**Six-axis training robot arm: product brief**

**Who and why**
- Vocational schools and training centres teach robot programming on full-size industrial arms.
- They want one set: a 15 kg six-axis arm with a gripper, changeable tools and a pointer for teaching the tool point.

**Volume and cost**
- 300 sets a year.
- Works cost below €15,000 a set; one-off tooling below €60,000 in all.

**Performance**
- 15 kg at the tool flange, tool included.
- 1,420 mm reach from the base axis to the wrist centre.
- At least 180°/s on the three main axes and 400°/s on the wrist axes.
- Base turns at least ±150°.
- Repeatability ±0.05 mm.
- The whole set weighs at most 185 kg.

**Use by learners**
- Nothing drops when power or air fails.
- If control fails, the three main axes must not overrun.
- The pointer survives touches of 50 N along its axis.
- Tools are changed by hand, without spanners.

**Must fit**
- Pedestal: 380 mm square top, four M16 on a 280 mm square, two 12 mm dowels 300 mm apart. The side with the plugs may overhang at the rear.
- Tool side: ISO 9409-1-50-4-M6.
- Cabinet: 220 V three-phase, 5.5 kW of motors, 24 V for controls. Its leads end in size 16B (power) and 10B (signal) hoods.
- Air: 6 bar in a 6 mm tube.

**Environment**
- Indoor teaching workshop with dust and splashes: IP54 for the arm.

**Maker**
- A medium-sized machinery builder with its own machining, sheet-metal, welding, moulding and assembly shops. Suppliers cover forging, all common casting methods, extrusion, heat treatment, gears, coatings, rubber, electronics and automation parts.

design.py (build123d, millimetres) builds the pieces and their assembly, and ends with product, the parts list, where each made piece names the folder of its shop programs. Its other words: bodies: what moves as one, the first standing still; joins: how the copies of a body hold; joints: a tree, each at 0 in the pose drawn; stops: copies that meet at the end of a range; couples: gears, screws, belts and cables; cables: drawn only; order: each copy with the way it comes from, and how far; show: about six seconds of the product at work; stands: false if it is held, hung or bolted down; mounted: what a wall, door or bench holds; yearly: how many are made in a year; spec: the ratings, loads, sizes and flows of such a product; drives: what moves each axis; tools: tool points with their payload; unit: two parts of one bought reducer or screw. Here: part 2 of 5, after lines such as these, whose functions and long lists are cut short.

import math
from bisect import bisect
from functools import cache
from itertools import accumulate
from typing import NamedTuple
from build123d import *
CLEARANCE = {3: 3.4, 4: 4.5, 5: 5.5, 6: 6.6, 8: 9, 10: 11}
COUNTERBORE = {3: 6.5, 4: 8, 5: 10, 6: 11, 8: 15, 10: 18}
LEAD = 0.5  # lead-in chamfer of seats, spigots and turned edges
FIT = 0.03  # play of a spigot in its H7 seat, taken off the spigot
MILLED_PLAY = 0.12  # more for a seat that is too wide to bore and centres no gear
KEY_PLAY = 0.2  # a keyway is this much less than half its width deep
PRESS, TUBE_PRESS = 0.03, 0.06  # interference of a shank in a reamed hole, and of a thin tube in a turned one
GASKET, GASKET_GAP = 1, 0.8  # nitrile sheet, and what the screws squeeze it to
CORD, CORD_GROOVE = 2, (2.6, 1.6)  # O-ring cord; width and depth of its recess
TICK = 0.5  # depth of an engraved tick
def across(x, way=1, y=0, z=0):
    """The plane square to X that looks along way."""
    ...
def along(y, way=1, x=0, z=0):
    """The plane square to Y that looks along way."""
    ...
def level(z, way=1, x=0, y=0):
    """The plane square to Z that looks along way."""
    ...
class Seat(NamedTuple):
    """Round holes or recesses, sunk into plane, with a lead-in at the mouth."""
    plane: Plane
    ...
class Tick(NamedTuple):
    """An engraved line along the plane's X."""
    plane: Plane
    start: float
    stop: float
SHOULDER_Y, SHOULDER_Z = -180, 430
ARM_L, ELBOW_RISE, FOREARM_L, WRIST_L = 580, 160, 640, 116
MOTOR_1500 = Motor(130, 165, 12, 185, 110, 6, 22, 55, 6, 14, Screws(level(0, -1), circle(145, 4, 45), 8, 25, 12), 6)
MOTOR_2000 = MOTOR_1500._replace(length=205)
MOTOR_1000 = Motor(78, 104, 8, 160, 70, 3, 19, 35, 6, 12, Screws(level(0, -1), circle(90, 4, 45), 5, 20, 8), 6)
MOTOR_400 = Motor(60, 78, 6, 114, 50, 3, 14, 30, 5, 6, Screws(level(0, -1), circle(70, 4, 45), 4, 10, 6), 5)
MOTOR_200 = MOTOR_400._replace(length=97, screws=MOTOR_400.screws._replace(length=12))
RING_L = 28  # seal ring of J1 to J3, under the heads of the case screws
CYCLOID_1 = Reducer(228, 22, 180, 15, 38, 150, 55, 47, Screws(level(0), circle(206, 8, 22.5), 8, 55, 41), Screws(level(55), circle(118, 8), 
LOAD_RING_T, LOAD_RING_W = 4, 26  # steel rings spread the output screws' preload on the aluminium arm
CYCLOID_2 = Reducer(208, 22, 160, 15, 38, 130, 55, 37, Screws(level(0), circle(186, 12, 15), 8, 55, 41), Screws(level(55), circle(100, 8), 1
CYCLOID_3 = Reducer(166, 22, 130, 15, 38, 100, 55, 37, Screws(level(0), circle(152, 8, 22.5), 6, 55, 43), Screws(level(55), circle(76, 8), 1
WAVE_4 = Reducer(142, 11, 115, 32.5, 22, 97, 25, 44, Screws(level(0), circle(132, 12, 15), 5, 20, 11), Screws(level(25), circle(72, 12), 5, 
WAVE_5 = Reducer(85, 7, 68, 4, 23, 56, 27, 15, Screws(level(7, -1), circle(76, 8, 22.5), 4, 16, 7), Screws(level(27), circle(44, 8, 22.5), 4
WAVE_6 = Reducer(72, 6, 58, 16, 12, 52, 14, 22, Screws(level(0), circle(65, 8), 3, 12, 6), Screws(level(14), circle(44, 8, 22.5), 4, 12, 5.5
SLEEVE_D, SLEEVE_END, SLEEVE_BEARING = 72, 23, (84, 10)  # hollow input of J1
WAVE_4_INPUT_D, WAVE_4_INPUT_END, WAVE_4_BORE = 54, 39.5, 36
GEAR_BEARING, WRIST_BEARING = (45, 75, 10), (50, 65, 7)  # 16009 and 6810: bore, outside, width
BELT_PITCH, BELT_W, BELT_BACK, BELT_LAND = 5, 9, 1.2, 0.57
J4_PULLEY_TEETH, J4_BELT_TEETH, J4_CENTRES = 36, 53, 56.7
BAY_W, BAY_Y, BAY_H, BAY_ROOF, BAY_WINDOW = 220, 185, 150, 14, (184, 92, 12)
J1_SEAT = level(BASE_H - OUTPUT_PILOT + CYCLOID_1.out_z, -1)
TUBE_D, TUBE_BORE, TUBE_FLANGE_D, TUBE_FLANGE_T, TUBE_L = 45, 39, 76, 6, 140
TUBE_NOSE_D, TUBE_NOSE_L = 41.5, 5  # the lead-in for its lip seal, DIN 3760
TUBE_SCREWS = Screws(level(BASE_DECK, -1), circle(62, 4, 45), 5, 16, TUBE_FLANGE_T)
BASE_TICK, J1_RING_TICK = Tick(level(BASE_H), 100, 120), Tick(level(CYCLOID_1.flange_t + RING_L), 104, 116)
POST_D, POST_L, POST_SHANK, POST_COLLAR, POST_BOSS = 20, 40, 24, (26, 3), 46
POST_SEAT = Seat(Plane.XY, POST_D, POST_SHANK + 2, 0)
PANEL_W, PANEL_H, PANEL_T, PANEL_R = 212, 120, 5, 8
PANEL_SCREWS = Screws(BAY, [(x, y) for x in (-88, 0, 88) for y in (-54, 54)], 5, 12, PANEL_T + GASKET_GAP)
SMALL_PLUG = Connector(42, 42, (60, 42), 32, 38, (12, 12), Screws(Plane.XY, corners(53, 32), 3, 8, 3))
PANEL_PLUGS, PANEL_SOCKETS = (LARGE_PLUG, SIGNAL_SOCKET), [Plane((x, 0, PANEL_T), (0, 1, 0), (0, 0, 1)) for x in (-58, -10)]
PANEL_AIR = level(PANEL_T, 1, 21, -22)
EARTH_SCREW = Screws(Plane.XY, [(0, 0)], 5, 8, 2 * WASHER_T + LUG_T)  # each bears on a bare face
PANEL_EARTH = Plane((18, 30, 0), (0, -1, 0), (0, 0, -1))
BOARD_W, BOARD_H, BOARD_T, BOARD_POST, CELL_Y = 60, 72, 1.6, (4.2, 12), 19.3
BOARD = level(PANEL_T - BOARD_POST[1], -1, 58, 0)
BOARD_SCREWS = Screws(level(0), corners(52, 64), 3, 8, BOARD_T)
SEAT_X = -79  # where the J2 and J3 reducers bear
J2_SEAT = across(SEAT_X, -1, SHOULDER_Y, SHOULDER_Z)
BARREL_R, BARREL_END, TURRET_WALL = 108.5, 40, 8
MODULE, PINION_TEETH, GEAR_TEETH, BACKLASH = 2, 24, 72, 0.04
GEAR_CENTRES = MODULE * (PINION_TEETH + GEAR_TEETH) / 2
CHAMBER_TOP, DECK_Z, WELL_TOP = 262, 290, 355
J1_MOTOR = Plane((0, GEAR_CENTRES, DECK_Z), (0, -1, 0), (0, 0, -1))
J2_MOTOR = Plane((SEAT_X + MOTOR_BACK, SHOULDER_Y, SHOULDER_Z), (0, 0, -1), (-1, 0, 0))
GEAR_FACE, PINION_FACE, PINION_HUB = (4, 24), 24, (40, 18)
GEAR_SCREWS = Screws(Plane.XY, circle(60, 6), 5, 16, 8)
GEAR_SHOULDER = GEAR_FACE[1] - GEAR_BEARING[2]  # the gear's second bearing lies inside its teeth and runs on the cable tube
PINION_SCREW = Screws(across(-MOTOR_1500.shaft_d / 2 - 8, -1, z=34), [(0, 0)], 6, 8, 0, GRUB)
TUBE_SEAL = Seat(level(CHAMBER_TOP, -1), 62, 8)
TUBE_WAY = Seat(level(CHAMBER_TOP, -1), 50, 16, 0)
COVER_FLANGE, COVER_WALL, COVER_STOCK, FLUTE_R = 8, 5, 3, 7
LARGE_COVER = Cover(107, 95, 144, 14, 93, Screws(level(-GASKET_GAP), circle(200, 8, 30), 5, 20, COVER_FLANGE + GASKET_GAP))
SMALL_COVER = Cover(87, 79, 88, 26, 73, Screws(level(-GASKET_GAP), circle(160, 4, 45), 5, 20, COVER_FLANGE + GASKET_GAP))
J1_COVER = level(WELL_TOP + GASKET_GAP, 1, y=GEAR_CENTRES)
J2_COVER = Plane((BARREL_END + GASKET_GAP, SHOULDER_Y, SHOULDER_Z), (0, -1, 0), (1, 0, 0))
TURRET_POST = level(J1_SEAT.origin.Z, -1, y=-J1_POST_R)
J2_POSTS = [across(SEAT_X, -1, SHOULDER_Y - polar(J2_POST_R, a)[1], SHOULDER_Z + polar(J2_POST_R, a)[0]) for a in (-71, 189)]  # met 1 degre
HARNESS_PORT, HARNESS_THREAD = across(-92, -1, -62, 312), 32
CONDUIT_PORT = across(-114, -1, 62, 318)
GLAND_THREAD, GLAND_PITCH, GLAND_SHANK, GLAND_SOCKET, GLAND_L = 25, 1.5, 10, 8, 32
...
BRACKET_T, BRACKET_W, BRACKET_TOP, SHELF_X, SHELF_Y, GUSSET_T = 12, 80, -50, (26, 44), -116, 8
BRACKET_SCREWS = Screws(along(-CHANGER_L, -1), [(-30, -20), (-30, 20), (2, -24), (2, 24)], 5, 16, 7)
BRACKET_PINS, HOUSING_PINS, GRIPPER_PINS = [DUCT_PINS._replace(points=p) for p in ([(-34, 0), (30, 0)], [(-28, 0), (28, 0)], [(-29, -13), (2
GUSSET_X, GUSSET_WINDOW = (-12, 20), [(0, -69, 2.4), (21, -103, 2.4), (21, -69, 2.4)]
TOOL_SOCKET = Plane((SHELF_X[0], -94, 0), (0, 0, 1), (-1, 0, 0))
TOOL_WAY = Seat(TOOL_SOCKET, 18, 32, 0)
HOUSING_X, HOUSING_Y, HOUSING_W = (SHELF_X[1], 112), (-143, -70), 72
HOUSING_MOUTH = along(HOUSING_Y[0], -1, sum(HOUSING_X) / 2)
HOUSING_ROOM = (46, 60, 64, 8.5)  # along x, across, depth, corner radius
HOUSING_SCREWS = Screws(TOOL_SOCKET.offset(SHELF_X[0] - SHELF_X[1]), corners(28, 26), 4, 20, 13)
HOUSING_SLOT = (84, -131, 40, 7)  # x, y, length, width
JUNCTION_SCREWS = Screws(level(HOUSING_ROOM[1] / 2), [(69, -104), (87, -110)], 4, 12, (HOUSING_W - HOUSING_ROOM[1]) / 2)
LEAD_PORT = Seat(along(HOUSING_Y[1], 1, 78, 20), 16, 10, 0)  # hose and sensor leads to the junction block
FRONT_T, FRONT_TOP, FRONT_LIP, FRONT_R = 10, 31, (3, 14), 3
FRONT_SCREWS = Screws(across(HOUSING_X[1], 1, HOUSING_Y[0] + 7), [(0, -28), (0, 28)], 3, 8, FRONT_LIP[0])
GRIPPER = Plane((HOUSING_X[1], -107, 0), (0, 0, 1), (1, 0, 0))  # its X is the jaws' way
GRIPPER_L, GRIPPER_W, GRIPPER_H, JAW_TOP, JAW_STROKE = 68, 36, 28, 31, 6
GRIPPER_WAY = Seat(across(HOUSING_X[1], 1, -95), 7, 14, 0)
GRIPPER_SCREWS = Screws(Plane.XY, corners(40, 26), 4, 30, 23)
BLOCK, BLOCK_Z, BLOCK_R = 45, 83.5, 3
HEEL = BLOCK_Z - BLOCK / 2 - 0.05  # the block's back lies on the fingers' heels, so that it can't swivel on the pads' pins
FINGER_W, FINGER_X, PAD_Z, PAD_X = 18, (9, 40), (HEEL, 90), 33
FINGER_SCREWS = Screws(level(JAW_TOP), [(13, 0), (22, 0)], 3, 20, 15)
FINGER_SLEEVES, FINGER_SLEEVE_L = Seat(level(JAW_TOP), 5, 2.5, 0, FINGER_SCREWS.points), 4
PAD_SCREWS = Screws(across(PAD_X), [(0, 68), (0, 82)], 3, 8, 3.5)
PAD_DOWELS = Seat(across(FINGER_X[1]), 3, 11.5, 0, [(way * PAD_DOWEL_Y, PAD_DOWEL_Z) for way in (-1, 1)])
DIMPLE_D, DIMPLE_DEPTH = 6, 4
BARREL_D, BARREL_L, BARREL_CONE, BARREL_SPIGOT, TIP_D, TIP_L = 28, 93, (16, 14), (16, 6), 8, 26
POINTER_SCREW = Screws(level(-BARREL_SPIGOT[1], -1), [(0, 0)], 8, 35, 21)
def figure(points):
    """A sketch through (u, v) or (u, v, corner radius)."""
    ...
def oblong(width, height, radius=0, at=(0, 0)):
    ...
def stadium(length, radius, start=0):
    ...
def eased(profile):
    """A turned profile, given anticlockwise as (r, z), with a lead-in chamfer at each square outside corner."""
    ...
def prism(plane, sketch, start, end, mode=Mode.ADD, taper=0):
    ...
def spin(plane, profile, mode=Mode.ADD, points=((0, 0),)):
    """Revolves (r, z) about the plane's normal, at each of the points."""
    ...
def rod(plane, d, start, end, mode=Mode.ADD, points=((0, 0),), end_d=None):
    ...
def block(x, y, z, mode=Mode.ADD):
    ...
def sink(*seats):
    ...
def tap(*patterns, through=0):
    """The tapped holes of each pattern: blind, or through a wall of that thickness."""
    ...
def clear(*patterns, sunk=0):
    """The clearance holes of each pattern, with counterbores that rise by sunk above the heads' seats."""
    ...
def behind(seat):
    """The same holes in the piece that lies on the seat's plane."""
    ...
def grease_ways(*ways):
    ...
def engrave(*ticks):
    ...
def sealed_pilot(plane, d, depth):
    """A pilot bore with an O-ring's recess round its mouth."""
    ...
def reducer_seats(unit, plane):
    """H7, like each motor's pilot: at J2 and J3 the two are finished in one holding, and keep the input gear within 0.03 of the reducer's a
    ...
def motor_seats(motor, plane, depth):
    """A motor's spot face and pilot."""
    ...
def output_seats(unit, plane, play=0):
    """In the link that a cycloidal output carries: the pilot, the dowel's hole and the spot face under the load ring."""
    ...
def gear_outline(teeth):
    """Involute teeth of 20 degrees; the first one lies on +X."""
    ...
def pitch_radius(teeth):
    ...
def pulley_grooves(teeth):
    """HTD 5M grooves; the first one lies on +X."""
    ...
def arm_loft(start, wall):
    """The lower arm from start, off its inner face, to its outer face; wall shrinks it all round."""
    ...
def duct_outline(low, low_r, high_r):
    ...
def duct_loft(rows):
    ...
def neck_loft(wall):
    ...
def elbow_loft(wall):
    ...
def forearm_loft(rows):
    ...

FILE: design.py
@cache
def turret_skin():
    well = level(0, 1, y=GEAR_CENTRES)
    with BuildPart() as skin:
        add(neck_loft(0))
        spin(across(0, 1, SHOULDER_Y, SHOULDER_Z), [(0, SEAT_X - 6), (BARREL_R - 2.2, SEAT_X - 6), (BARREL_R, 0, CROWN_R), (BARREL_R - 1.2, BARREL_END + 6), (0, BARREL_END + 6)])
        fillet(skin.edges(Select.NEW), BARREL_BLEND)
        spin(Plane.XY, [(0, 200), (CYCLOID_1.flange_d / 2, 200), (CYCLOID_1.flange_d / 2, 240, 10), (92, 272), (40, 277), (0, 277)])
        spin(well, [(0, 221), (44, 221), (LARGE_COVER.rim_r, 280, 30), (LARGE_COVER.rim_r, WELL_TOP + 3), (90, WELL_TOP + 5), (0, WELL_TOP + 5)])
        for post in J2_POSTS:
            inward = Plane(post.origin, J2_SEAT.origin - post.origin, post.z_dir)
            prism(inward, stadium(30, POST_BOSS / 2 + 1), -79, 6, taper=2)
        rod(TURRET_POST, POST_BOSS, -52, 11)
        rod(HARNESS_PORT, 58, -40, 0, end_d=50)
        rod(CONDUIT_PORT, 52, -30, 0, end_d=42)
        prism(across(0, -1, SHOULDER_Y, SHOULDER_Z + BARREL_R - 6), oblong(MARK_L + 10, 20, 3), 0, 4 - SEAT_X, taper=1)
    return skin.part


@cache
def turret_room():
    wide, mouth, barrel = BARREL_R - TURRET_WALL - 2, LARGE_COVER.mouth_r, across(0, 1, SHOULDER_Y, SHOULDER_Z)
    motor_x, seat_z = J2_MOTOR.origin.X + 3, J1_SEAT.origin.Z
    with BuildPart() as room:
        add(neck_loft(TURRET_WALL))
        spin(Plane.XY, [(0, 100), (300, 100), (300, 224), (114, 224), (114, 240, 10), (92, 276), (0, 276)], Mode.SUBTRACT)
        rod(TURRET_POST, POST_BOSS - 4, -38, 0, Mode.SUBTRACT)
        rod(J1_MOTOR, 138, -3, 40, Mode.SUBTRACT)
        rod(J1_COVER, 2 * LARGE_COVER.rim_r - 2, -19, 0, Mode.SUBTRACT)
        block((-200, 200), (-300, 100), (400, 500), Mode.SUBTRACT)
        rod(barrel, 2 * BARREL_R - 4, -100, motor_x, Mode.SUBTRACT)
        rod(barrel, 2 * BARREL_R - 4, BARREL_END - 18, 100, Mode.SUBTRACT)
        spin(barrel, [(0, SEAT_X - 45), (73, SEAT_X - 45), (77, SEAT_X - 6), (77, SEAT_X + 15), (52, SEAT_X + 15), (52, motor_x), (wide, motor_x, 5), (wide, BARREL_END - 24), (mouth, BARREL_END - 18), (mouth, BARREL_END + 6), (mouth - 4, BARREL_END + 45), (0, BARREL_END + 45)])
        spin(level(0, 1, y=GEAR_CENTRES), [(0, 234), (40, 234, 6), (74, 266, 3), (52, 266), (52, DECK_Z + 3), (wide, DECK_Z + 3, 5), (wide, WELL_TOP - 24), (mouth, WELL_TOP - 18), (mouth, WELL_TOP + 50), (0, WELL_TOP + 50)])
        spin(Plane.XY, [(0, seat_z - 45), (87, seat_z - 45), (87, seat_z + 15), (79, seat_z + 15), (79, CHAMBER_TOP, 3), (21, CHAMBER_TOP), (21, 300), (0, 300)])
        for post in J2_POSTS:
            rod(post, POST_BOSS - 6, -38, 6, Mode.SUBTRACT)
    return room.part


TURRET_SOCKETS = [POST_SEAT.on(post) for post in (TURRET_POST, *J2_POSTS)]


def turret_seats():
    return [*reducer_seats(CYCLOID_1, J1_SEAT), *reducer_seats(CYCLOID_2, J2_SEAT), *motor_seats(MOTOR_1500, J1_MOTOR, 8), *motor_seats(MOTOR_2000, J2_MOTOR, 26), TUBE_SEAL, TUBE_WAY, *TURRET_SOCKETS]


def make_turret():
    with BuildPart() as turret:
        add(turret_skin())
        add(turret_room(), mode=Mode.SUBTRACT)
        block((-200, 200), (-300, 300), (100, J1_SEAT.origin.Z), Mode.SUBTRACT)
        rod(J1_COVER, 2 * LARGE_COVER.rim_r + 4, -GASKET_GAP, 20, Mode.SUBTRACT)
        rod(J2_COVER, 2 * BARREL_R + 4, -GASKET_GAP, 20, Mode.SUBTRACT)
        rod(J2_SEAT, 2 * BARREL_R + 14, 0, 20, Mode.SUBTRACT)
        for post in J2_POSTS:
            rod(post, POST_BOSS + 2, 0, 20, Mode.SUBTRACT)
        prism(J2_MARK, oblong(MARK_L + 20, 2 * MARK_W), 0, 10, Mode.SUBTRACT)
        sink(*turret_seats())
        rod(CONDUIT_PORT, GLAND_THREAD, -30, 1, Mode.SUBTRACT)
        rod(HARNESS_PORT, HARNESS_THREAD, -30, 1, Mode.SUBTRACT)
        grease_ways(J1_INLET, J2_INLET)
        tap(CYCLOID_1.case.on(J1_SEAT), CYCLOID_2.case.on(J2_SEAT), MOTOR_1500.screws.on(J1_MOTOR), MOTOR_2000.screws.on(J2_MOTOR))
        tap(LARGE_COVER.screws.on(J1_COVER), LARGE_COVER.screws.on(J2_COVER), BLADE_SCREWS.on(J2_MARK))
    return turret.part


ARM_OUTPUTS = [output_seats(CYCLOID_2, ARM_HUBS[0], MILLED_PLAY), output_seats(CYCLOID_3, ARM_HUBS[1])]


@cache
def arm_skin():
    with BuildPart() as skin:
        add(arm_loft(-ARM_STOCK, 0))
        for clamp in CLAMPS:
            prism(clamp, stadium(CLAMP_L - CLAMP_W + 4, CLAMP_W / 2 + 5, -(CLAMP_L - CLAMP_W + 4) / 2), -34, 0, taper=3)
            fillet(skin.edges(Select.NEW), PAD_BLEND)
    return skin.part


@cache
def arm_room():
    with BuildPart() as room:
        add(arm_loft(ARM_FLOOR, ARM_WALL))
        for (_, _, spot), pilot, hub_r in zip(ARM_OUTPUTS, (CAP_PILOT, DUCT_RING_PILOT), HUB_R):
            rod(spot.plane, 2 * hub_r, -20, -1, Mode.SUBTRACT, end_d=spot.d - 4)
            rod(pilot.plane, 2 * hub_r - 8, -12, 20, Mode.SUBTRACT)
            spin(pilot.plane, [(0, -16), (pilot.d / 2 - 2, -16), (pilot.d / 2 - 2, 14), (pilot.d / 2 - 5, 50), (0, 50)])
        for z in (300, 360):  # ribs
            prism(level(z), figure([(-230, -80), (-177, -80), (-177, 110), (-230, 110)]), -3, 3, Mode.SUBTRACT)
        prism(CLAMPS[0], stadium(CLAMP_L - CLAMP_W + 4, CLAMP_W / 2 + 1, -(CLAMP_L - CLAMP_W + 4) / 2), -2 * CLAMP_FLOOR, -CLAMP_FLOOR, taper=12)
        rod(J2_BUFFER, 30, -50, 0, Mode.SUBTRACT, end_d=44)
        for drain in ARM_DRAINS:
            rod(drain.plane, 18, -drain.depth, 0, Mode.SUBTRACT)
        for width, at in ARM_PORTS:
            prism(ARM_FACE, oblong(width, ARM_PORT_L, ARM_PORT_R, at), -14, 36, taper=1.5)
    return room.part


def horn_outline():
    with BuildSketch() as sketch:
        SlotArc(CenterArc((0, 0), HORN_R, HORN_ENDS[0], HORN_ENDS[1] - HORN_ENDS[0], mode=Mode.PRIVATE), HORN_W)
    return sketch.sketch


def arm_horn():
    """The J3 stop. Its front end reaches past the arm's edge, above the parting."""
    with BuildPart() as horn:
        prism(HORN_FOOT, horn_outline(), -2, ARM_STOCK - 1)
        add(arm_skin(), mode=Mode.INTERSECT)
        prism(HORN_FOOT, horn_outline(), ARM_STOCK - 1, HORN_X - ARM_X, taper=2)
    return horn.part


def make_lower_arm():
    with BuildPart() as arm:
        add(arm_skin())
        split(bisect_by=ARM_FACE, keep=Keep.BOTTOM)
        add(arm_horn())
        add(arm_room(), mode=Mode.SUBTRACT)
        sink(CAP_SEAT, *sealed_pilot(*CAP_PILOT[:3]), DUCT_RING_SEAT, DUCT_RING_PILOT, *ARM_OUTPUTS[0], *ARM_OUTPUTS[1])
        sink(*GREASE_POCKETS, J2_BUFFER_SIZE.seat.on(J2_BUFFER))
        grease_ways(*ARM_DRAINS)
        engrave(*ARM_TICKS)
        clear(CYCLOID_2.out.on(ARM_HUBS[0]), CYCLOID_3.out.on(ARM_HUBS[1]))
        tap(CAP_SCREWS, DUCT_RING_SCREWS, ARM_LID_SCREWS, J2_BUFFER_SIZE.screw.on(J2_BUFFER), EARTH_SCREW.on(ARM_EARTH))
        tap(*[CLAMP_SCREWS.on(c) for c in CLAMPS], through=CLAMP_BOSS)
    return arm.part


@cache
def elbow_skin():
    with BuildPart() as skin:
        add(elbow_loft(0))
        spin(across(0), [(0, SEAT_X - 36), (J3_BARREL_R - 5.5, SEAT_X - 36), (J3_BARREL_R + 0.5, 0, CROWN_R), (J3_BARREL_R - 2, J3_BARREL_END + 42), (0, J3_BARREL_END + 42)])
        fillet(skin.edges(Select.NEW), BARREL_BLEND)
        rod(J3_BUFFER, J3_BUFFER_SIZE.d + 18, -46, 0, end_d=J3_BUFFER_SIZE.d)
        fillet(skin.edges(Select.NEW), BOSS_BLEND)
        prism(DUCT_PAD, oblong(DUCT_FLANGE + 4, DUCT_FLANGE + 4, 7), -44, 3, taper=2)
        fillet(skin.edges(Select.NEW), BOSS_BLEND)
        for y in SADDLES:
            for way in (1, -1):
                prism(across(0, way, y, SADDLE_Z - 18), oblong(SADDLE_SIZE[1] + 3, 44, 4), 0, SADDLE_SIZE[0] / 2, taper=1.5)
        rod(J3_SEAT, 2 * J3_BARREL_R + 8, 7, 50, Mode.SUBTRACT)
        rod(J3_BOX_BUFFER, J3_BUFFER_SIZE.d + 18, -46, 0, end_d=J3_BUFFER_SIZE.d)
        rod(across(J3_BARREL_END + 6), 2 * J3_BARREL_R - 1, 0, 40, Mode.SUBTRACT, end_d=2 * J3_BARREL_R + 60)
        prism(across(0, -1, z=6 - J3_BARREL_R), oblong(MARK_L + 10, 20, 3), 0, 4 - SEAT_X, taper=1)
    return skin.part


@cache
def elbow_room():
    motor_x, mouth, roll = J3_MOTOR.origin.X + 3, SMALL_COVER.mouth_r, along(0, 1, z=ELBOW_RISE)
    with BuildPart() as room:
        add(elbow_loft(ELBOW_WALL))
        block((-100, 100), (ELBOW_FRONT + 13, ELBOW_BACK - 13), (-100, 300), Mode.INTERSECT)
        rod(across(0), 2 * J3_BARREL_R + 10, -100, motor_x, Mode.SUBTRACT)
        rod(across(0), 2 * J3_BARREL_R + 16, J3_BARREL_END - 17, 100, Mode.SUBTRACT)
        rod(J3_BUFFER, 24, -39, 0, Mode.SUBTRACT, end_d=52)
        rod(J3_BOX_BUFFER, 24, -39, 0, Mode.SUBTRACT, end_d=52)
        spin(across(0), [(0, SEAT_X - 40), (59, SEAT_X - 40), (62, SEAT_X - 6), (62, SEAT_X + 15), (32, SEAT_X + 15), (32, motor_x), (79, motor_x, 5), (J3_BARREL_R - ELBOW_WALL, 0, CROWN_R), (79, J3_BARREL_END - 22), (mouth, J3_BARREL_END - 16), (mouth, J3_BARREL_END + 16), (mouth - 3, J3_BARREL_END + 50), (0, J3_BARREL_END + 50)])
        rod(roll, CARRIER_PILOT.d - 5, ELBOW_FRONT - 50, ELBOW_FRONT + 20)
        rod(roll, REAR_PILOT.d - 5, ELBOW_BACK - 20, ELBOW_BACK + 50)
    return room.part


def elbow_seats():
    return [*reducer_seats(CYCLOID_3, J3_SEAT), *motor_seats(MOTOR_1000, J3_MOTOR, 26), CARRIER_PILOT, *sealed_pilot(*REAR_PILOT[:3]), DUCT_PORT, DUCT_PINS.on(DUCT_PAD), J3_BUFFER_SIZE.seat.on(J3_BUFFER), J3_BUFFER_SIZE.seat.on(J3_BOX_BUFFER)]


def make_elbow_housing():
    with BuildPart() as elbow:
        add(elbow_skin())
        add(elbow_room(), mode=Mode.SUBTRACT)
        block((DUCT_PAD_X, 100), (ELBOW_FRONT, 100), (-100, SADDLE_Z), Mode.INTERSECT)
        block((-100, 100), (ELBOW_BACK, 100), (REAR_FOOT, 300), Mode.SUBTRACT)
        rod(J3_SEAT, CYCLOID_3.flange_d + 5, 0, 20, Mode.SUBTRACT)
        prism(J3_SEAT, oblong(MARK_L + 20, 30, 0, (0, J3_BARREL_R - 5)), 0, 20, Mode.SUBTRACT)
        rod(J3_COVER, 2 * J3_BARREL_R + 2, -GASKET_GAP, 30, Mode.SUBTRACT)
        prism(J3_MARK, oblong(MARK_L + 20, 2 * MARK_W), 0, 10, Mode.SUBTRACT)
        sink(*elbow_seats())
        tap(CYCLOID_3.case.on(J3_SEAT), MOTOR_1000.screws.on(J3_MOTOR), SMALL_COVER.screws.on(J3_COVER), CARRIER_SCREWS, REAR_SCREWS)
        tap(DUCT_SCREWS.on(DUCT_PAD), J3_BUFFER_SIZE.screw.on(J3_BUFFER), J3_BUFFER_SIZE.screw.on(J3_BOX_BUFFER), BOX_SCREWS.on(BOX), BLADE_SCREWS.on(J3_MARK))
        grease_ways(J3_INLET)
    return elbow.part


@cache
def duct_skin():
    with BuildPart() as skin:
        add(duct_loft(DUCT_ROWS))
        spin(across(0), [(0, -250), (DUCT_NECK_R, -250), (DUCT_NECK_R, DUCT_SPIGOT_X[0] + 2), (DUCT_SPIGOT_D / 2 + 2, DUCT_SPIGOT_X[0] + 3), (DUCT_SPIGOT_D / 2 + 2, DUCT_SPIGOT_X[1] + 2), (0, DUCT_SPIGOT_X[1] + 4)])
        prism(DUCT_FLANGE_PLANE, oblong(DUCT_FLANGE, DUCT_FLANGE, 6), 0, DUCT_FLANGE_T)
        rod(DUCT_FLANGE_PLANE, DUCT_COLLAR[0], 0, DUCT_FLANGE_T + DUCT_COLLAR[1])
    return skin.part


@cache
def duct_room():
    with BuildPart() as room:
        add(duct_loft(DUCT_ROOM))
        rod(across(0), DUCT_SPIGOT_D - 14, -245, DUCT_SPIGOT_X[1] + 35)
    return room.part


def make_cable_duct():
    with BuildPart() as duct:
        add(duct_skin())
        add(duct_room(), mode=Mode.SUBTRACT)
        block((DUCT_LID_X, DUCT_PAD_X), (-100, 100), (-100, 300), Mode.INTERSECT)
        (x0, x1), r = DUCT_SPIGOT_X, DUCT_SPIGOT_D / 2
        spin(across(0), [(0, x1), (r - 1, x1), (r, x1 - 1), (r, x0), (DUCT_NECK_R + 2, x0), (DUCT_NECK_R + 2, x1 + 10), (0, x1 + 10)], Mode.SUBTRACT)
        clear(DUCT_SCREWS.on(DUCT_FLANGE_PLANE))
        sink(behind(DUCT_PINS.on(DUCT_FLANGE_PLANE)), DUCT_ACCESS)
        tap(DUCT_LID_SCREWS)
    return duct.part


@cache
def forearm_skin():
    with BuildPart() as skin:
        prism(across(0), stadium(CHEEK_L, CHEEK_R), -CHEEK_X - 6, CHEEK_X + 6)
        add(forearm_loft(FOREARM_ROWS))
    return skin.part


@cache
def forearm_room():
    with BuildPart() as room:
        add(forearm_loft(FOREARM_ROOM))
        rod(FOREARM_PILOT.plane, HUB_SPIGOT_D - 6, -30, 50)
        for way, (y, length, height) in ((1, MOTOR_WINDOW), (-1, CABLE_WINDOW)):
            side = across(0, way)
            prism(side, stadium(CHEEK_L, BAY_R - 2), CHEEK_SEAT_X + 2, CHEEK_X + 35)
            prism(side, stadium(CHEEK_L - CHEEK_SEAT_Y - BAY_R, BAY_R - 2.5, CHEEK_SEAT_Y + BAY_R), CHEEK_FLOOR_X + 2, CHEEK_X)
            prism(side, oblong(length, height, 6, (y, 0)), 30, CHEEK_X)
        prism(across(0, 1, HOLDER_FOOT.origin.Y, -CHEEK_R), oblong(20, 30, 3), 4, 50, Mode.SUBTRACT)
    return room.part


def make_forearm():
    width, length, floor = FOREARM_POCKET
    with BuildPart() as forearm:
        add(forearm_skin())
        add(forearm_room(), mode=Mode.SUBTRACT)
        block((-CHEEK_X, CHEEK_X), (-100, FOREARM_END), (-100, 100), Mode.INTERSECT)
        prism(Plane.XY, oblong(2 * FORK_X, 2 * FORK_Y, 11), -60, 60, Mode.SUBTRACT)
        for way in (1, -1):
            prism(across(0, way), stadium(CHEEK_L, BAY_R), CHEEK_SEAT_X, CHEEK_X, Mode.SUBTRACT)
            prism(across(0, way), stadium(CHEEK_L - CHEEK_SEAT_Y - BAY_R, BAY_R, CHEEK_SEAT_Y + BAY_R), CHEEK_FLOOR_X, CHEEK_X, Mode.SUBTRACT)
            prism(level(0, way, y=FOREARM_END - FOREARM_SCREWS.grip - length / 2), oblong(width, length, 6), floor, 90, Mode.SUBTRACT)
        block((-CHEEK_X, CHEEK_X), (150, HOLDER_SEAT_Y), (-70, -CHEEK_R), Mode.SUBTRACT)
        prism(FORK_MARK, oblong(*FORK_MARK_SEAT), 0, 10, Mode.SUBTRACT)
        sink(*CHEEK_BORES, FOREARM_PILOT, FOREARM_DOWEL)
        clear(FOREARM_SCREWS)
        tap(WAVE_5.case.on(J5_SEAT), STUB_SCREWS.on(STUB), J5_PLATE_SCREWS, through=CHEEK_SEAT_X - FORK_X)
        tap(*[WRIST_COVER_SCREWS.on(c) for c in WRIST_COVERS], HOLDER_PLATE_SCREWS.on(HOLDER_FOOT), MARK_SCREWS.on(FORK_MARK))
    return forearm.part


@cache
def wrist_skin():
    with BuildPart() as skin:
        rod(across(0), 2 * CHEEK_R, -80, 80)
        rod(along(0, -1), 2 * NOSE_R, 0, 8 - NOSE_Y)
        fillet([e for e in skin.edges() if e.geom_type not in (GeomType.CIRCLE, GeomType.LINE, GeomType.ELLIPSE)], NOSE_BLEND)
    return skin.part


@cache
def wrist_room():
    with BuildPart() as room:
        rod(along(0, -1), MOTOR_ROOM_D - 5, -MOTOR_ROOM_Y, 40 - NOSE_Y)
        block((CAP_X - 2.5, 60), (NOSE_Y - 40, 10), (-60, 60), Mode.SUBTRACT)
        prism(along(0), oblong(2 * CAP_X - 5, 2 * WRIST_ROOM_Z - 5, 6), MOTOR_ROOM_Y, CHEEK_R + 30)
        rod(across(0, -1), BEARING_WAY.d - 5, 0, WRIST_X + 30)
    return room.part


def motor_rooms():
    """Seen from the nose, round with a flat behind the J5 output's screws; seen from the back, oblong."""
    with BuildSketch() as front:
        Circle(MOTOR_ROOM_D / 2)
        add(oblong(40, 100, 0, (CAP_X + 20, 0)), mode=Mode.SUBTRACT)
        fillet(front.vertices().group_by(Axis.X)[-1], MOTOR_ROOM_R)
    return front.sketch, oblong(2 * CAP_X, 2 * WRIST_ROOM_Z, MOTOR_ROOM_R)


def make_wrist_body():
    with BuildPart() as wrist:
        add(wrist_skin())
        add(wrist_room(), mode=Mode.SUBTRACT)
        block((-WRIST_X, WRIST_X), (NOSE_Y, 60), (-60, 60), Mode.INTERSECT)
        block((-CAP_X - 1, CAP_X + 1), (CAP_Y, 60), (-60, 60), Mode.SUBTRACT)
        for way, outline in zip((-1, 1), motor_rooms()):
            prism(along(MOTOR_ROOM_Y, way), outline, 0, 60, Mode.SUBTRACT)
        prism(J5_MARK, oblong(MARK_L + 20, 18), 0, 10, Mode.SUBTRACT)
        sink(WRIST_RECESS, WRIST_PILOT, BEARING_SEAT, BEARING_WAY, NOSE_PILOT)
        clear(WAVE_5.out.on(J5_SEAT), sunk=12)
        tap(J6_RING_SCREWS.on(NOSE_PILOT.plane), WRIST_CAP_SCREWS, MARK_SCREWS.on(J5_MARK))
    return wrist.part

@cache
def cover_skin(large):
    c = LARGE_COVER if large else SMALL_COVER
    with BuildPart() as skin:
        spin(Plane.XY, [(0, -COVER_STOCK), (c.rim_r + 0.1, -COVER_STOCK), (c.rim_r - 0.2, COVER_FLANGE), (c.end_r, c.length, c.edge_r), (0, c.length)])
        for x, y in c.screws.points:
            flute = Plane((x, y, 0), (x, y, 0), (0, 0, 1))
            prism(flute, stadium(20, FLUTE_R + 0.02 * c.length), c.length + 1, COVER_FLANGE + 1, Mode.SUBTRACT, taper=1.1)
    return skin.part


@cache
def cover_room(large):
    c, wall = LARGE_COVER if large else SMALL_COVER, COVER_WALL
    with BuildPart() as room:
        spin(Plane.XY, [(0, -9), (c.rim_r - wall - 2, -9), (c.rim_r - wall - 3, COVER_FLANGE), (c.end_r - wall, c.length - wall, c.edge_r - wall), (0, c.length - wall)])
        rod(Plane.XY, 2 * (FLUTE_R + wall) - 1, -10, c.length, Mode.SUBTRACT, c.screws.points, 2 * (FLUTE_R + wall + 0.02 * c.length))
    return room.part


def motor_cover(large):
    with BuildPart() as cover:
        add(cover_skin(large))
        add(cover_room(large), mode=Mode.SUBTRACT)
        split(bisect_by=Plane.XY)
        clear((LARGE_COVER if large else SMALL_COVER).screws, sunk=3)
    return cover.part


def make_large_motor_cover():
    return motor_cover(True)


def make_small_motor_cover():
    return motor_cover(False)

# ---------------------------------------------------------------- turned pieces: profiles as (r, z)


def spigot(d, play=0):
    return (d - FIT - play) / 2


def seal_ring_profile(unit):
    """An O-ring in its mouth seals it to the reducer's case."""
    r, foot, top = unit.body_d / 2, unit.flange_t, unit.flange_t + RING_L
    wide, floor = r + CORD_GROOVE[0], foot + CORD_GROOVE[1]
    return eased([(r, floor), (wide, floor), (wide, foot), (unit.flange_d / 2, foot), (unit.flange_d / 2, top), (r, top)])


CABLE_TUBE = eased([(TUBE_BORE / 2, -TUBE_FLANGE_T), (TUBE_FLANGE_D / 2, -TUBE_FLANGE_T), (TUBE_FLANGE_D / 2, 0), (spigot(TUBE_D), 0), (spigot(TUBE_D), TUBE_L - TUBE_NOSE_L), (TUBE_NOSE_D / 2, TUBE_L), (TUBE_BORE / 2, TUBE_L)])
STOP_POST = eased([(0, -POST_SHANK), ((POST_D + PRESS) / 2, -POST_SHANK), ((POST_D + PRESS) / 2, 0), (POST_COLLAR[0] / 2, 0), (POST_COLLAR[0] / 2, POST_COLLAR[1]), (POST_D / 2, POST_COLLAR[1]), (POST_D / 2, POST_L), (0, POST_L)])
GEAR_TIP, PINION_TIP = MODULE * (GEAR_TEETH / 2 + 1), MODULE * (PINION_TEETH / 2 + 1)
GEAR_SEAT_R = (GEAR_BEARING[1] - 0.02) / 2  # N7
CENTRE_GEAR = eased([(24, 0), (SLEEVE_D / 2, 0), (SLEEVE_D / 2, -3), (42, -3), (42, GEAR_FACE[0]), (GEAR_TIP, GEAR_FACE[0]), (GEAR_TIP, GEAR_FACE[1]), (GEAR_SEAT_R, GEAR_FACE[1]),
                     (GEAR_SEAT_R, GEAR_SHOULDER), (35.5, GEAR_SHOULDER), (35.5, GEAR_SHOULDER - 1), (24, GEAR_SHOULDER - 1)])
J1_PINION = eased([(MOTOR_1500.shaft_d / 2, 0), (PINION_TIP, 0), (PINION_TIP, PINION_FACE), (PINION_HUB[0] / 2, PINION_FACE), (PINION_HUB[0] / 2, PINION_FACE + PINION_HUB[1]), (MOTOR_1500.shaft_d / 2, PINION_FACE + PINION_HUB[1])])
CAP_GLAND, CAP_HOLE_R = level(8), (HARNESS_THREAD + 0.5) / 2  # the harness enters the arm on the J2 axis
SHOULDER_CAP = eased([(CAP_HOLE_R, 4), (64, 4), (64, -4), (spigot(CAP_PILOT.d, MILLED_PLAY), -4), (spigot(CAP_PILOT.d, MILLED_PLAY), 0), (CAP_SEAT.d / 2 - 1, 0), (CAP_SEAT.d / 2 - 1, CAP_SCREWS.grip), (73, CAP_SCREWS.grip), (67, CAP_GLAND.origin.Z), (CAP_HOLE_R, CAP_GLAND.origin.Z)])
DUCT_SEAL = (DUCT_SPIGOT_D, 100, 10)
DUCT_RING = eased([(42, -6), (spigot(DUCT_RING_PILOT.d, MILLED_PLAY), -6), (spigot(DUCT_RING_PILOT.d, MILLED_PLAY), 0), (DUCT_RING_SEAT.d / 2 - 1, 0), (DUCT_RING_SEAT.d / 2 - 1, DUCT_RING_SCREWS.grip), (59, DUCT_RING_SCREWS.grip), (55, 1 + DUCT_SEAL[2]), (DUCT_SEAL[1] / 2, 1 + DUCT_SEAL[2]), (DUCT_SEAL[1] / 2, 1), (42, 1)])
REAR_COVER = eased([(0, 12), (60, 12), (60, -4), (spigot(REAR_PILOT.d, MILLED_PLAY), -4), (spigot(REAR_PILOT.d, MILLED_PLAY), 0), (ROLL_R - 1, 0), (ROLL_R - 1, 16, 6), (0, 16)])
J4_CARRIER = eased([(WAVE_4.body_d / 2, -CARRIER_SPIGOT), (spigot(CARRIER_PILOT.d, MILLED_PLAY), -CARRIER_SPIGOT), (spigot(CARRIER_PILOT.d, MILLED_PLAY), 0), (ROLL_R, 0), (ROLL_R, CARRIER_T), (WAVE_4.body_d / 2, CARRIER_T)])
HUB_SKIRT, HUB_NOSE = 1 - WAVE_4.out_z, HUB_T + 4
J4_HUB = eased([(ROLL_TUBE_D / 2, 0), (WAVE_4.out_d / 2, 0), (WAVE_4.out_d / 2, -2), (59, -2), (59, -7.5), (72.5, -7.5), (72.5, HUB_SKIRT), (ROLL_R, HUB_SKIRT), (ROLL_R, HUB_SKIRT + 8), (HUB_END_R, HUB_T), (spigot(HUB_SPIGOT_D), HUB_T), (spigot(HUB_SPIGOT_D), HUB_NOSE), (17, HUB_NOSE), (17, HUB_T), (ROLL_TUBE_D / 2, HUB_T)])
ROLL_TUBE = eased([(ROLL_TUBE_BORE / 2, HUB_NOSE - ROLL_TUBE_L), (13.2, HUB_NOSE - ROLL_TUBE_L), (13.2, -1), ((ROLL_TUBE_D + TUBE_PRESS) / 2, 1), ((ROLL_TUBE_D + TUBE_PRESS) / 2, HUB_T), (ROLL_TUBE_HEAD[0] / 2, HUB_T), (ROLL_TUBE_HEAD[0] / 2, HUB_NOSE), (ROLL_TUBE_BORE / 2, HUB_NOSE)])
J4_PULLEY_R = pitch_radius(J4_PULLEY_TEETH) - BELT_LAND
J4_PULLEY_BLANK = eased([(WAVE_4_BORE / 2, -J4_PULLEY_FACE[1]), (J4_PULLEY_R, -J4_PULLEY_FACE[1]), (J4_PULLEY_R, -J4_PULLEY_FACE[0]), (31, -J4_PULLEY_FACE[0]), (31, 3), (WAVE_4_INPUT_D / 2, 3), (WAVE_4_INPUT_D / 2, 0), (WAVE_4_BORE / 2, 0)])
JOURNAL, JOURNAL_D = WRIST_X - CHEEK_SEAT_X, BEARING_D + 0.02  # m5
BEARING_STUB = eased([(STUB_BORE / 2, JOURNAL - BEARING_B), (JOURNAL_D / 2, JOURNAL - BEARING_B), (JOURNAL_D / 2, JOURNAL), (27, JOURNAL), (27, JOURNAL + 1.5), (spigot(WAVE_5.body_d), JOURNAL + 1.5), (spigot(WAVE_5.body_d), 0), (WAVE_5.flange_d / 2, 0), (WAVE_5.flange_d / 2, STUB_T), (STUB_BORE / 2, STUB_T)])
J6_SEAT_Z = NOSE_Y - J6_SEAT.origin.Y
J6_RING = eased([(MOTOR_200.pilot_d / 2, -J6_RING_SPIGOT), (spigot(NOSE_PILOT.d), -J6_RING_SPIGOT), (spigot(NOSE_PILOT.d), 0), (J6_RING_R, 0), (J6_RING_R, J6_RING_L), (WAVE_6.flange_d / 2 + 0.5, J6_RING_L), (WAVE_6.flange_d / 2 + 0.5, J6_SEAT_Z), (WAVE_6.body_d / 2, J6_SEAT_Z), (WAVE_6.body_d / 2, J6_SEAT_Z - WAVE_6.depth - 1), (MOTOR_200.pilot_d / 2, J6_SEAT_Z - WAVE_6.depth - 1)])
J6_OUTPUT = level(-FLANGE_T - WAVE_6.out_z)
TOOL_FLANGE = eased([(0, -FLANGE_T - 2), (spigot(WAVE_6.hole), -FLANGE_T - 2), (spigot(WAVE_6.hole), -FLANGE_T), (FLANGE_D / 2, -FLANGE_T), (FLANGE_D / 2, 0), (FLANGE_PILOT.d / 2, 0), (FLANGE_PILOT.d / 2, -FLANGE_PILOT.depth), (0, -FLANGE_PILOT.depth)])
BARREL_TIP, TIP_SHANK = BARREL_L + BARREL_CONE[1], (6, 10)
POINTER_BARREL = eased([(0, -BARREL_SPIGOT[1]), (spigot(BARREL_SPIGOT[0]), -BARREL_SPIGOT[1]), (spigot(BARREL_SPIGOT[0]), 0), (BARREL_D / 2, 0), (BARREL_D / 2, BARREL_L), (BARREL_CONE[0] / 2, BARREL_TIP), (0, BARREL_TIP)])
TIP_SEAT = Seat(level(BARREL_TIP), TIP_SHANK[0], TIP_SHANK[1] + 3, 0)
POINTER_TIP = eased([(0, -TIP_SHANK[1]), ((TIP_SHANK[0] + PRESS) / 2, -TIP_SHANK[1]), ((TIP_SHANK[0] + PRESS) / 2, 0), (TIP_D / 2, 0), (TIP_D / 2 - 0.5, 11), (2.2, 14), (0.6, TIP_L), (0, TIP_L)])
RING_NOTCH = (5, 4)  # width and depth, at each screw of the J3 ring
CARRIER_TICK, HUB_TICK = Tick(level(CARRIER_T), 73, ROLL_R + 2), Tick(level(HUB_SKIRT, -1), 70, ROLL_R + 2)
J6_RING_TICK, FLANGE_TICK = Tick(Plane((0, 0, J6_RING_L), (0, 1, 0), (0, 0, 1)), 35, J6_RING_R + 2), Tick(Plane((0, 0, -FLANGE_T), (0, 1, 0), (0, 0, -1)), 27, FLANGE_D / 2 + 2)
FLANGE_PIN = behind(OUTPUT_PIN.on(level(-FLANGE_T)))


def buffer_sleeve_profile(b):
    r, head, seat = spigot(b.core), b.core / 2 + 2, b.screw.grip - b.depth
    return eased([(4.5, -b.depth), (r, -b.depth), (r, b.length - 3), (head, b.length - 3), (head, b.length), (7.5, b.length), (7.5, seat), (4.5, seat)])


def turned(profile):
    with BuildPart() as piece:
        spin(Plane.XY, profile)
    return piece.part


def seal_ring(unit):
    with BuildPart() as ring:
        spin(Plane.XY, seal_ring_profile(unit))
        clear(unit.case, sunk=12)
    return ring.part


def make_j1_seal_ring():
    with BuildPart() as ring:
        add(seal_ring(CYCLOID_1))
        engrave(J1_RING_TICK)
    return ring.part


def make_j2_seal_ring():
    return seal_ring(CYCLOID_2)


def ring_notches():
    return [(Plane((x, y, CYCLOID_3.flange_t + RING_L), (x, y, 0), (0, 0, 1)), stadium(12, RING_NOTCH[0] / 2)) for x, y in CYCLOID_3.case.points]


def make_j3_seal_ring():
    with BuildPart() as ring:
        add(seal_ring(CYCLOID_3))
        for at, notch in ring_notches():
            prism(at, notch, -RING_NOTCH[1], 0, Mode.SUBTRACT)
    return ring.part


def make_j1_cable_tube():
    with BuildPart() as tube:
        spin(Plane.XY, CABLE_TUBE)
        clear(TUBE_SCREWS._replace(plane=level(0, -1)))
    return tube.part


def make_stop_post():
    return turned(STOP_POST)


def make_j2_buffer_sleeve():
    return turned(buffer_sleeve_profile(J2_BUFFER_SIZE))


def make_j3_buffer_sleeve():
    return turned(buffer_sleeve_profile(J3_BUFFER_SIZE))


def make_j1_centre_gear():
    with BuildPart() as gear:
        spin(Plane.XY, CENTRE_GEAR)
        prism(Plane.XY, gear_outline(GEAR_TEETH), -5, 30, Mode.INTERSECT)
        clear(GEAR_SCREWS, sunk=6)
    return gear.part


def keyway(motor, start, end):
    block((0, motor.shaft_d / 2 + motor.key / 2 - KEY_PLAY), (-motor.key / 2, motor.key / 2), (start, end), Mode.SUBTRACT)


def make_j1_pinion():
    with BuildPart() as pinion:
        spin(Plane.XY, J1_PINION)
        prism(Plane.XY, gear_outline(PINION_TEETH), -1, 50, Mode.INTERSECT)
        keyway(MOTOR_1500, -1, 50)
        rod(PINION_SCREW.plane, PINION_SCREW.d, -12, 3, Mode.SUBTRACT)
    return pinion.part


def make_shoulder_cap():
    with BuildPart() as cap:
        spin(Plane.XY, SHOULDER_CAP)
        clear(CAP_SCREWS._replace(plane=Plane.XY))
    return cap.part


def make_duct_ring():
    with BuildPart() as ring:
        spin(Plane.XY, DUCT_RING)
        clear(DUCT_RING_SCREWS._replace(plane=Plane.XY))
    return ring.part


def make_elbow_rear_cover():
    with BuildPart() as cover:
        spin(Plane.XY, REAR_COVER)
        clear(REAR_SCREWS._replace(plane=Plane.XY), sunk=10)
    return cover.part


CARRIER_STUDS = J4_STANDOFFS._replace(plane=level(-CARRIER_SPIGOT, -1))


def make_j4_carrier():
    with BuildPart() as carrier:
        spin(Plane.XY, J4_CARRIER)
        clear(CARRIER_SCREWS._replace(plane=Plane.XY), sunk=8)
        tap(WAVE_4.case.on(level(CARRIER_T)), CARRIER_STUDS)
        engrave(CARRIER_TICK)
    return carrier.part


HUB_DOWEL = FOREARM_DOWEL._replace(plane=level(HUB_T))


def make_j4_hub():
    with BuildPart() as hub:
        spin(Plane.XY, J4_HUB)
        clear(WAVE_4.out._replace(plane=Plane.XY), sunk=15)
        tap(FOREARM_SCREWS._replace(plane=level(HUB_T)))
        sink(HUB_DOWEL)
        engrave(HUB_TICK)
    return hub.part


def make_j4_cable_tube():
    return turned(ROLL_TUBE)


def make_j4_pulley():
    with BuildPart() as pulley:
        spin(Plane.XY, J4_PULLEY_BLANK)
        prism(Plane.XY, pulley_grooves(J4_PULLEY_TEETH), -20, -J4_PULLEY_FACE[0], Mode.SUBTRACT)
        clear(J4_PULLEY_SCREWS)
    return pulley.part


def make_j5_bearing_stub():
    with BuildPart() as stub:
        spin(Plane.XY, BEARING_STUB)
        clear(STUB_SCREWS)
    return stub.part


def make_j6_ring():
    with BuildPart() as ring:
        spin(Plane.XY, J6_RING)
        clear(J6_RING_SCREWS, sunk=8)
        tap(WAVE_6.case.on(level(J6_SEAT_Z)), MOTOR_200.screws.on(level(-J6_RING_SPIGOT)))
        engrave(J6_RING_TICK)
    return ring.part


def make_tool_flange():  # ISO 9409-1-50-4-M6
    with BuildPart() as flange:
        spin(Plane.XY, TOOL_FLANGE)
        clear(WAVE_6.out.on(J6_OUTPUT), sunk=6)
        tap(FLANGE_SCREWS, through=FLANGE_T + 1)
        sink(FLANGE_DOWEL, FLANGE_PIN)
        engrave(FLANGE_TICK)
    return flange.part


def make_pointer_barrel():
    with BuildPart() as barrel:
        spin(Plane.XY, POINTER_BARREL)
        tap(POINTER_SCREW)
        sink(TIP_SEAT)
    return barrel.part


def make_pointer_tip():
    return turned(POINTER_TIP)


# ---------------------------------------------------------------- milled pieces


def wrist_cover_notches():
    screws = WRIST_COVER_SCREWS
    return [(Plane((x, y, 0), (x - min(max(x, 0), CHEEK_L), y, 0), (0, 0, 1)), stadium(8, COUNTERBORE[screws.d] / 2)) for x, y in screws.points]


def wrist_cover(height, edge_r):
    screws = WRIST_COVER_SCREWS
    with BuildPart() as cover:
        prism(Plane.XY, stadium(CHEEK_L, CHEEK_R), 0, height)
        fillet(cover.edges().group_by(Axis.Z)[-1], edge_r)
        prism(Plane.XY, stadium(CHEEK_L, COVER_ROOM_R), 0, height - COVER_SKIN, Mode.SUBTRACT)
        for at, notch in wrist_cover_notches():
            prism(at, notch, screws.grip - GASKET_GAP, height, Mode.SUBTRACT)
        clear(screws)
        tap(VENT_SCREW.on(level(height)), through=COVER_SKIN + 1)
    return cover.part


def make_belt_cover():
    return wrist_cover(*BELT_COVER)


def make_cable_cover():
    return wrist_cover(*CABLE_COVER)


WRIST_CAP_W = 2 * (CAP_X + 1 - 0.1)  # 0.1 at each end for the sealant that beds it
WRIST_CAP_ROOM = (54, 54, 20, 6)  # along the J5 axis, across, depth, corner radius


def make_wrist_cap():
    with BuildPart() as cap:
        rod(across(0), 2 * CHEEK_R, -WRIST_CAP_W / 2, WRIST_CAP_W / 2)
        split(bisect_by=along(CAP_Y))
        prism(along(CAP_Y), oblong(*WRIST_CAP_ROOM[:2], WRIST_CAP_ROOM[3]), 0, WRIST_CAP_ROOM[2], Mode.SUBTRACT)
        clear(WRIST_CAP_SCREWS, sunk=30)
    return cap.part


def make_zero_mark():
    with BuildPart() as mark:
        prism(Plane.XY, oblong(MARK_L, MARK_W, MARK_R), 0, MARK_T)
        prism(along(0, -1, z=MARK_T), figure([(0, -TICK), (TICK, 0), (-TICK, 0)]), -MARK_W, MARK_W, Mode.SUBTRACT)  # the tick
        clear(MARK_SCREWS)
    return mark.part


BRACKET_FACE = -CHANGER_L - BRACKET_T
BRACKET_SIDE = [(BRACKET_TOP, -CHANGER_L), (BRACKET_TOP, BRACKET_FACE), (GUSSET_X[0], BRACKET_FACE, 6), (GUSSET_X[1], SHELF_Y), (SHELF_X[1], SHELF_Y), (SHELF_X[1], -CHANGER_L)]
BRACKET_BACK = [(BRACKET_TOP, -BRACKET_W / 2, 12), (60, -BRACKET_W / 2), (60, BRACKET_W / 2), (BRACKET_TOP, BRACKET_W / 2, 12)]
BRACKET_ROOM, WINDOW_DEPTH = (80, BRACKET_W - 2 * GUSSET_T, 8.5, (BRACKET_FACE - 40, 0)), 11.5
BRACKET_SOCKETS = [behind(BRACKET_PINS.on(BRACKET_SCREWS.plane)), behind(HOUSING_PINS.on(HOUSING_SCREWS.plane))]


def make_tool_bracket():
    half = BRACKET_W / 2
    with BuildPart() as bracket:
        prism(Plane.XY, figure(BRACKET_SIDE), -half, half)
        prism(along(0, -1), figure(BRACKET_BACK), 0, 150, Mode.INTERSECT)
        prism(across(SHELF_X[0]), oblong(*BRACKET_ROOM), -80, 0, Mode.SUBTRACT)
        for way in (1, -1):
            prism(Plane.XY, figure(GUSSET_WINDOW), way * (half - WINDOW_DEPTH), way * half, Mode.SUBTRACT)
        clear(BRACKET_SCREWS, sunk=14)
        clear(HOUSING_SCREWS, sunk=6)
        sink(TOOL_WAY, *BRACKET_SOCKETS)
        tap(SMALL_PLUG.screws.on(TOOL_SOCKET))
    return bracket.part


def housing_slot():
    x, y, length, width = HOUSING_SLOT
    return level(0, 1, x, y), stadium(length - width, width / 2, (width - length) / 2)


def make_tool_housing():
    with BuildPart() as housing:
        block(HOUSING_X, HOUSING_Y, (-HOUSING_W / 2, HOUSING_W / 2))
        prism(HOUSING_MOUTH, oblong(*HOUSING_ROOM[:2], HOUSING_ROOM[3]), -HOUSING_ROOM[2], 0, Mode.SUBTRACT)
        for way in (1, -1):
            prism(*housing_slot(), way * 18, way * HOUSING_W, Mode.SUBTRACT)
        sink(TOOL_WAY, GRIPPER_WAY, LEAD_PORT, HOUSING_PINS.on(HOUSING_SCREWS.plane), GRIPPER_PINS.on(GRIPPER))
        clear(JUNCTION_SCREWS)
        tap(HOUSING_SCREWS, FRONT_SCREWS, GRIPPER_SCREWS.on(GRIPPER))
    return housing.part


def make_housing_front():
    bottom, back = HOUSING_X[1], HOUSING_Y[0]
    with BuildPart() as front:
        block((FRONT_TOP, bottom + FRONT_LIP[0]), (back - FRONT_T, back), (-HOUSING_W / 2, HOUSING_W / 2))
        fillet(front.edges().filter_by(Axis.X).group_by(Axis.Y)[0], FRONT_R)
        block((bottom, bottom + FRONT_LIP[0]), (back, back + FRONT_LIP[1]), (-HOUSING_W / 2, HOUSING_W / 2))
        clear(FRONT_SCREWS)
    return front.part


FINGER_DOWELS = [PAD_DOWELS._replace(d=PAD_DOWELS.d - tight, depth=FINGER_X[1] - PAD_X, points=[p]) for p, tight in zip(PAD_DOWELS.points, (PRESS, 0))]  # the diamond pin brings its own interference


def make_finger():
    inner, outer = FINGER_X
    with BuildPart() as finger:
        prism(Plane.XZ, figure([(inner, JAW_TOP), (outer, JAW_TOP), (outer, PAD_Z[1]), (PAD_X, PAD_Z[1]), (PAD_X, HEEL), (inner, HEEL)]), -FINGER_W / 2, FINGER_W / 2)
        clear(FINGER_SCREWS, sunk=16)
        clear(PAD_SCREWS, sunk=6)
        sink(*FINGER_DOWELS, behind(FINGER_SLEEVES))
    return finger.part


PAD_PIN = (DIMPLE_D - 0.1, DIMPLE_DEPTH - 1)


def make_finger_pad():
    with BuildPart() as pad:
        block((BLOCK / 2, PAD_X), (-FINGER_W / 2, FINGER_W / 2), PAD_Z)
        spin(across(BLOCK / 2, -1, z=BLOCK_Z), [(0, 0), (PAD_PIN[0] / 2, 0), (PAD_PIN[0] / 2, PAD_PIN[1] - LEAD), (PAD_PIN[0] / 2 - LEAD, PAD_PIN[1]), (0, PAD_PIN[1])])
        tap(PAD_SCREWS)
        sink(PAD_DOWELS)
    return pad.part


DIMPLES = [Seat(p, DIMPLE_D, DIMPLE_DEPTH, 1) for s in (1, -1) for p in (across(s * BLOCK / 2, s, z=-BLOCK / 2), along(s * BLOCK / 2, s, z=-BLOCK / 2))]
BARREL_SEAT = Seat(Plane.XY, BARREL_SPIGOT[0], BARREL_SPIGOT[1] + 0.5)


def make_pointer_block():
    with BuildPart() as cube:
        Box(BLOCK, BLOCK, BLOCK, align=(Align.CENTER, Align.CENTER, Align.MAX))
        fillet(cube.edges(), BLOCK_R)
        sink(BARREL_SEAT, *DIMPLES)
        clear(POINTER_SCREW, sunk=20)
    return cube.part


# ---------------------------------------------------------------- sheet pieces


def gasket(outline, opening, screws):
    """Drawn at its free thickness, in the middle of its gap; the screws' plane is the gap's floor."""
    with BuildPart() as sheet:
        start = (GASKET_GAP - GASKET) / 2
        prism(Plane.XY, outline, start, start + GASKET)
        prism(Plane.XY, opening, -1, 2, Mode.SUBTRACT)
        clear(screws._replace(plane=Plane.XY))
    return sheet.part


def disc(radius):
    with BuildSketch() as sketch:
        Circle(radius)
    return sketch.sketch


def make_large_cover_gasket():
    return gasket(disc(LARGE_COVER.rim_r), disc(LARGE_COVER.mouth_r), LARGE_COVER.screws)


def make_small_cover_gasket():
    return gasket(disc(SMALL_COVER.rim_r), disc(SMALL_COVER.mouth_r), SMALL_COVER.screws)


def make_wrist_gasket():
    return gasket(stadium(CHEEK_L, CHEEK_R), stadium(CHEEK_L, BAY_R), WRIST_COVER_SCREWS)


def make_panel_gasket():
    return gasket(oblong(PANEL_W, PANEL_H, PANEL_R), oblong(*BAY_WINDOW), PANEL_SCREWS)


def make_arm_gasket():
    return gasket(figure([(*p, LID_R) for p in ARM_LID]), figure([(*p, ARM_WINDOW_R) for p in ARM_WINDOW]), ARM_LID_SCREWS)


def duct_lid_outline(low_r, high_r):
    return mirror(Sketch([Face(duct_outline(0, low_r, high_r))]), Plane.XZ, mode=Mode.PRIVATE)


def make_duct_gasket():
    return gasket(duct_lid_outline(*DUCT_LID_R), duct_lid_outline(*DUCT_ROOM[0][2:]), DUCT_LID_SCREWS)


def lid(outline, screws):
    with BuildPart() as sheet:
        prism(Plane.XY, outline, GASKET_GAP, GASKET_GAP + LID_T)
        clear(screws._replace(plane=Plane.XY))
    return sheet.part


def make_arm_lid():
    return lid(figure([(*p, LID_R) for p in ARM_LID]), ARM_LID_SCREWS)


def make_duct_lid():
    return lid(duct_lid_outline(*DUCT_LID_R), DUCT_LID_SCREWS)


def cutout(plug):
    return oblong(plug.tail[0] + 1, plug.tail[1] + 1, 3)


AIR_UNION_D = 12
BOARD_HOLES = Seat(Plane(BOARD.origin + Vector(0, 0, BOARD_POST[1])), BOARD_POST[0], PANEL_T + 1, 0, BOARD_SCREWS.points)
PANEL_THREADS = [EARTH_SCREW.on(PANEL_EARTH), *[plug.screws.on(socket) for plug, socket in zip(PANEL_PLUGS, PANEL_SOCKETS)]]


def make_connector_panel():
    with BuildPart() as panel:
        prism(Plane.XY, oblong(PANEL_W, PANEL_H, PANEL_R), 0, PANEL_T)
        for plug, socket in zip(PANEL_PLUGS, PANEL_SOCKETS):
            prism(socket, cutout(plug), -PANEL_T, 0, Mode.SUBTRACT)
        clear(PANEL_SCREWS._replace(plane=Plane.XY))
        sink(BOARD_HOLES)
        rod(PANEL_AIR, AIR_UNION_D, -PANEL_T, 0, Mode.SUBTRACT)
        tap(*PANEL_THREADS, through=PANEL_T)
    return panel.part


def motor_plate(outline, screws, slide, motor_at):
    """The slots let the motor slide by 3 to tighten its belt."""
    with BuildPart() as plate:
        prism(Plane.XY, outline, 0, PLATE_T)
        for point in screws.points:
            prism(Plane((*point, 0), slide, (0, 0, 1)), stadium(3, CLEARANCE[screws.d] / 2, -1.5), 0, PLATE_T, Mode.SUBTRACT)
        rod(motor_at, MOTOR_400.pilot_d + 0.4, -PLATE_T, 0, Mode.SUBTRACT)
        tap(MOTOR_400.screws._replace(plane=motor_at), through=PLATE_T)
    return plate.part


J4_PLATE_MOTOR, J5_PLATE_MOTOR = level(PLATE_T, 1, y=J4_CENTRES), level(PLATE_T)


def make_j4_motor_plate():
    side = [(63, 22, 5), (63, 40, 5), (45, 62, 5), (31, 70, 5), (31, 88, 7)]
    return motor_plate(figure(side + [(-x, y, r) for x, y, r in side[::-1]]), J4_PLATE_SCREWS, (0, 1, 0), J4_PLATE_MOTOR)


def make_j5_motor_plate():
    return motor_plate(oblong(120, 80, 8, (5, 0)), J5_PLATE_SCREWS, (1, 0, 0), J5_PLATE_MOTOR)


def load_ring(unit):
    r = unit.out.points[0][0]
    with BuildPart() as ring:
        spin(Plane.XY, [(r - LOAD_RING_W / 2, 0), (r + LOAD_RING_W / 2, 0), (r + LOAD_RING_W / 2, LOAD_RING_T), (r - LOAD_RING_W / 2, LOAD_RING_T)])
        clear(unit.out._replace(plane=Plane.XY))
    return ring.part


def make_j2_load_ring():
    return load_ring(CYCLOID_2)


def make_j3_load_ring():
    return load_ring(CYCLOID_3)


def make_zero_pointer():
    side = [(MARK_L / 2, -MARK_W / 2, MARK_R), (MARK_L / 2, MARK_W / 2, MARK_R), (BLADE_W / 2, MARK_W / 2, MARK_R), (BLADE_W / 2, BLADE_L - BLADE_W), (TICK, BLADE_L)]
    with BuildPart() as pointer:
        prism(Plane.XY, figure(side + [(-x, *rest) for x, *rest in side[::-1]]), 0, BLADE_T)
        clear(BLADE_SCREWS)
    return pointer.part

def make_holder_plate():
    with BuildPart() as plate:
        prism(Plane.XY, figure(HOLDER_PLATE), 0, PLATE_T)
        clear(HOLDER_PLATE_SCREWS, HOLDER_SCREWS.on(HOLDER))
    return plate.part


def channel(width, height, t):
    """A bent U that stands on v = 0, as a section."""
    w, r = width / 2, t
    return figure([(-w, height), (-w, 0, r + t), (w, 0, r + t), (w, height), (w - t, height), (w - t, t, r), (t - w, t, r), (t - w, height)])
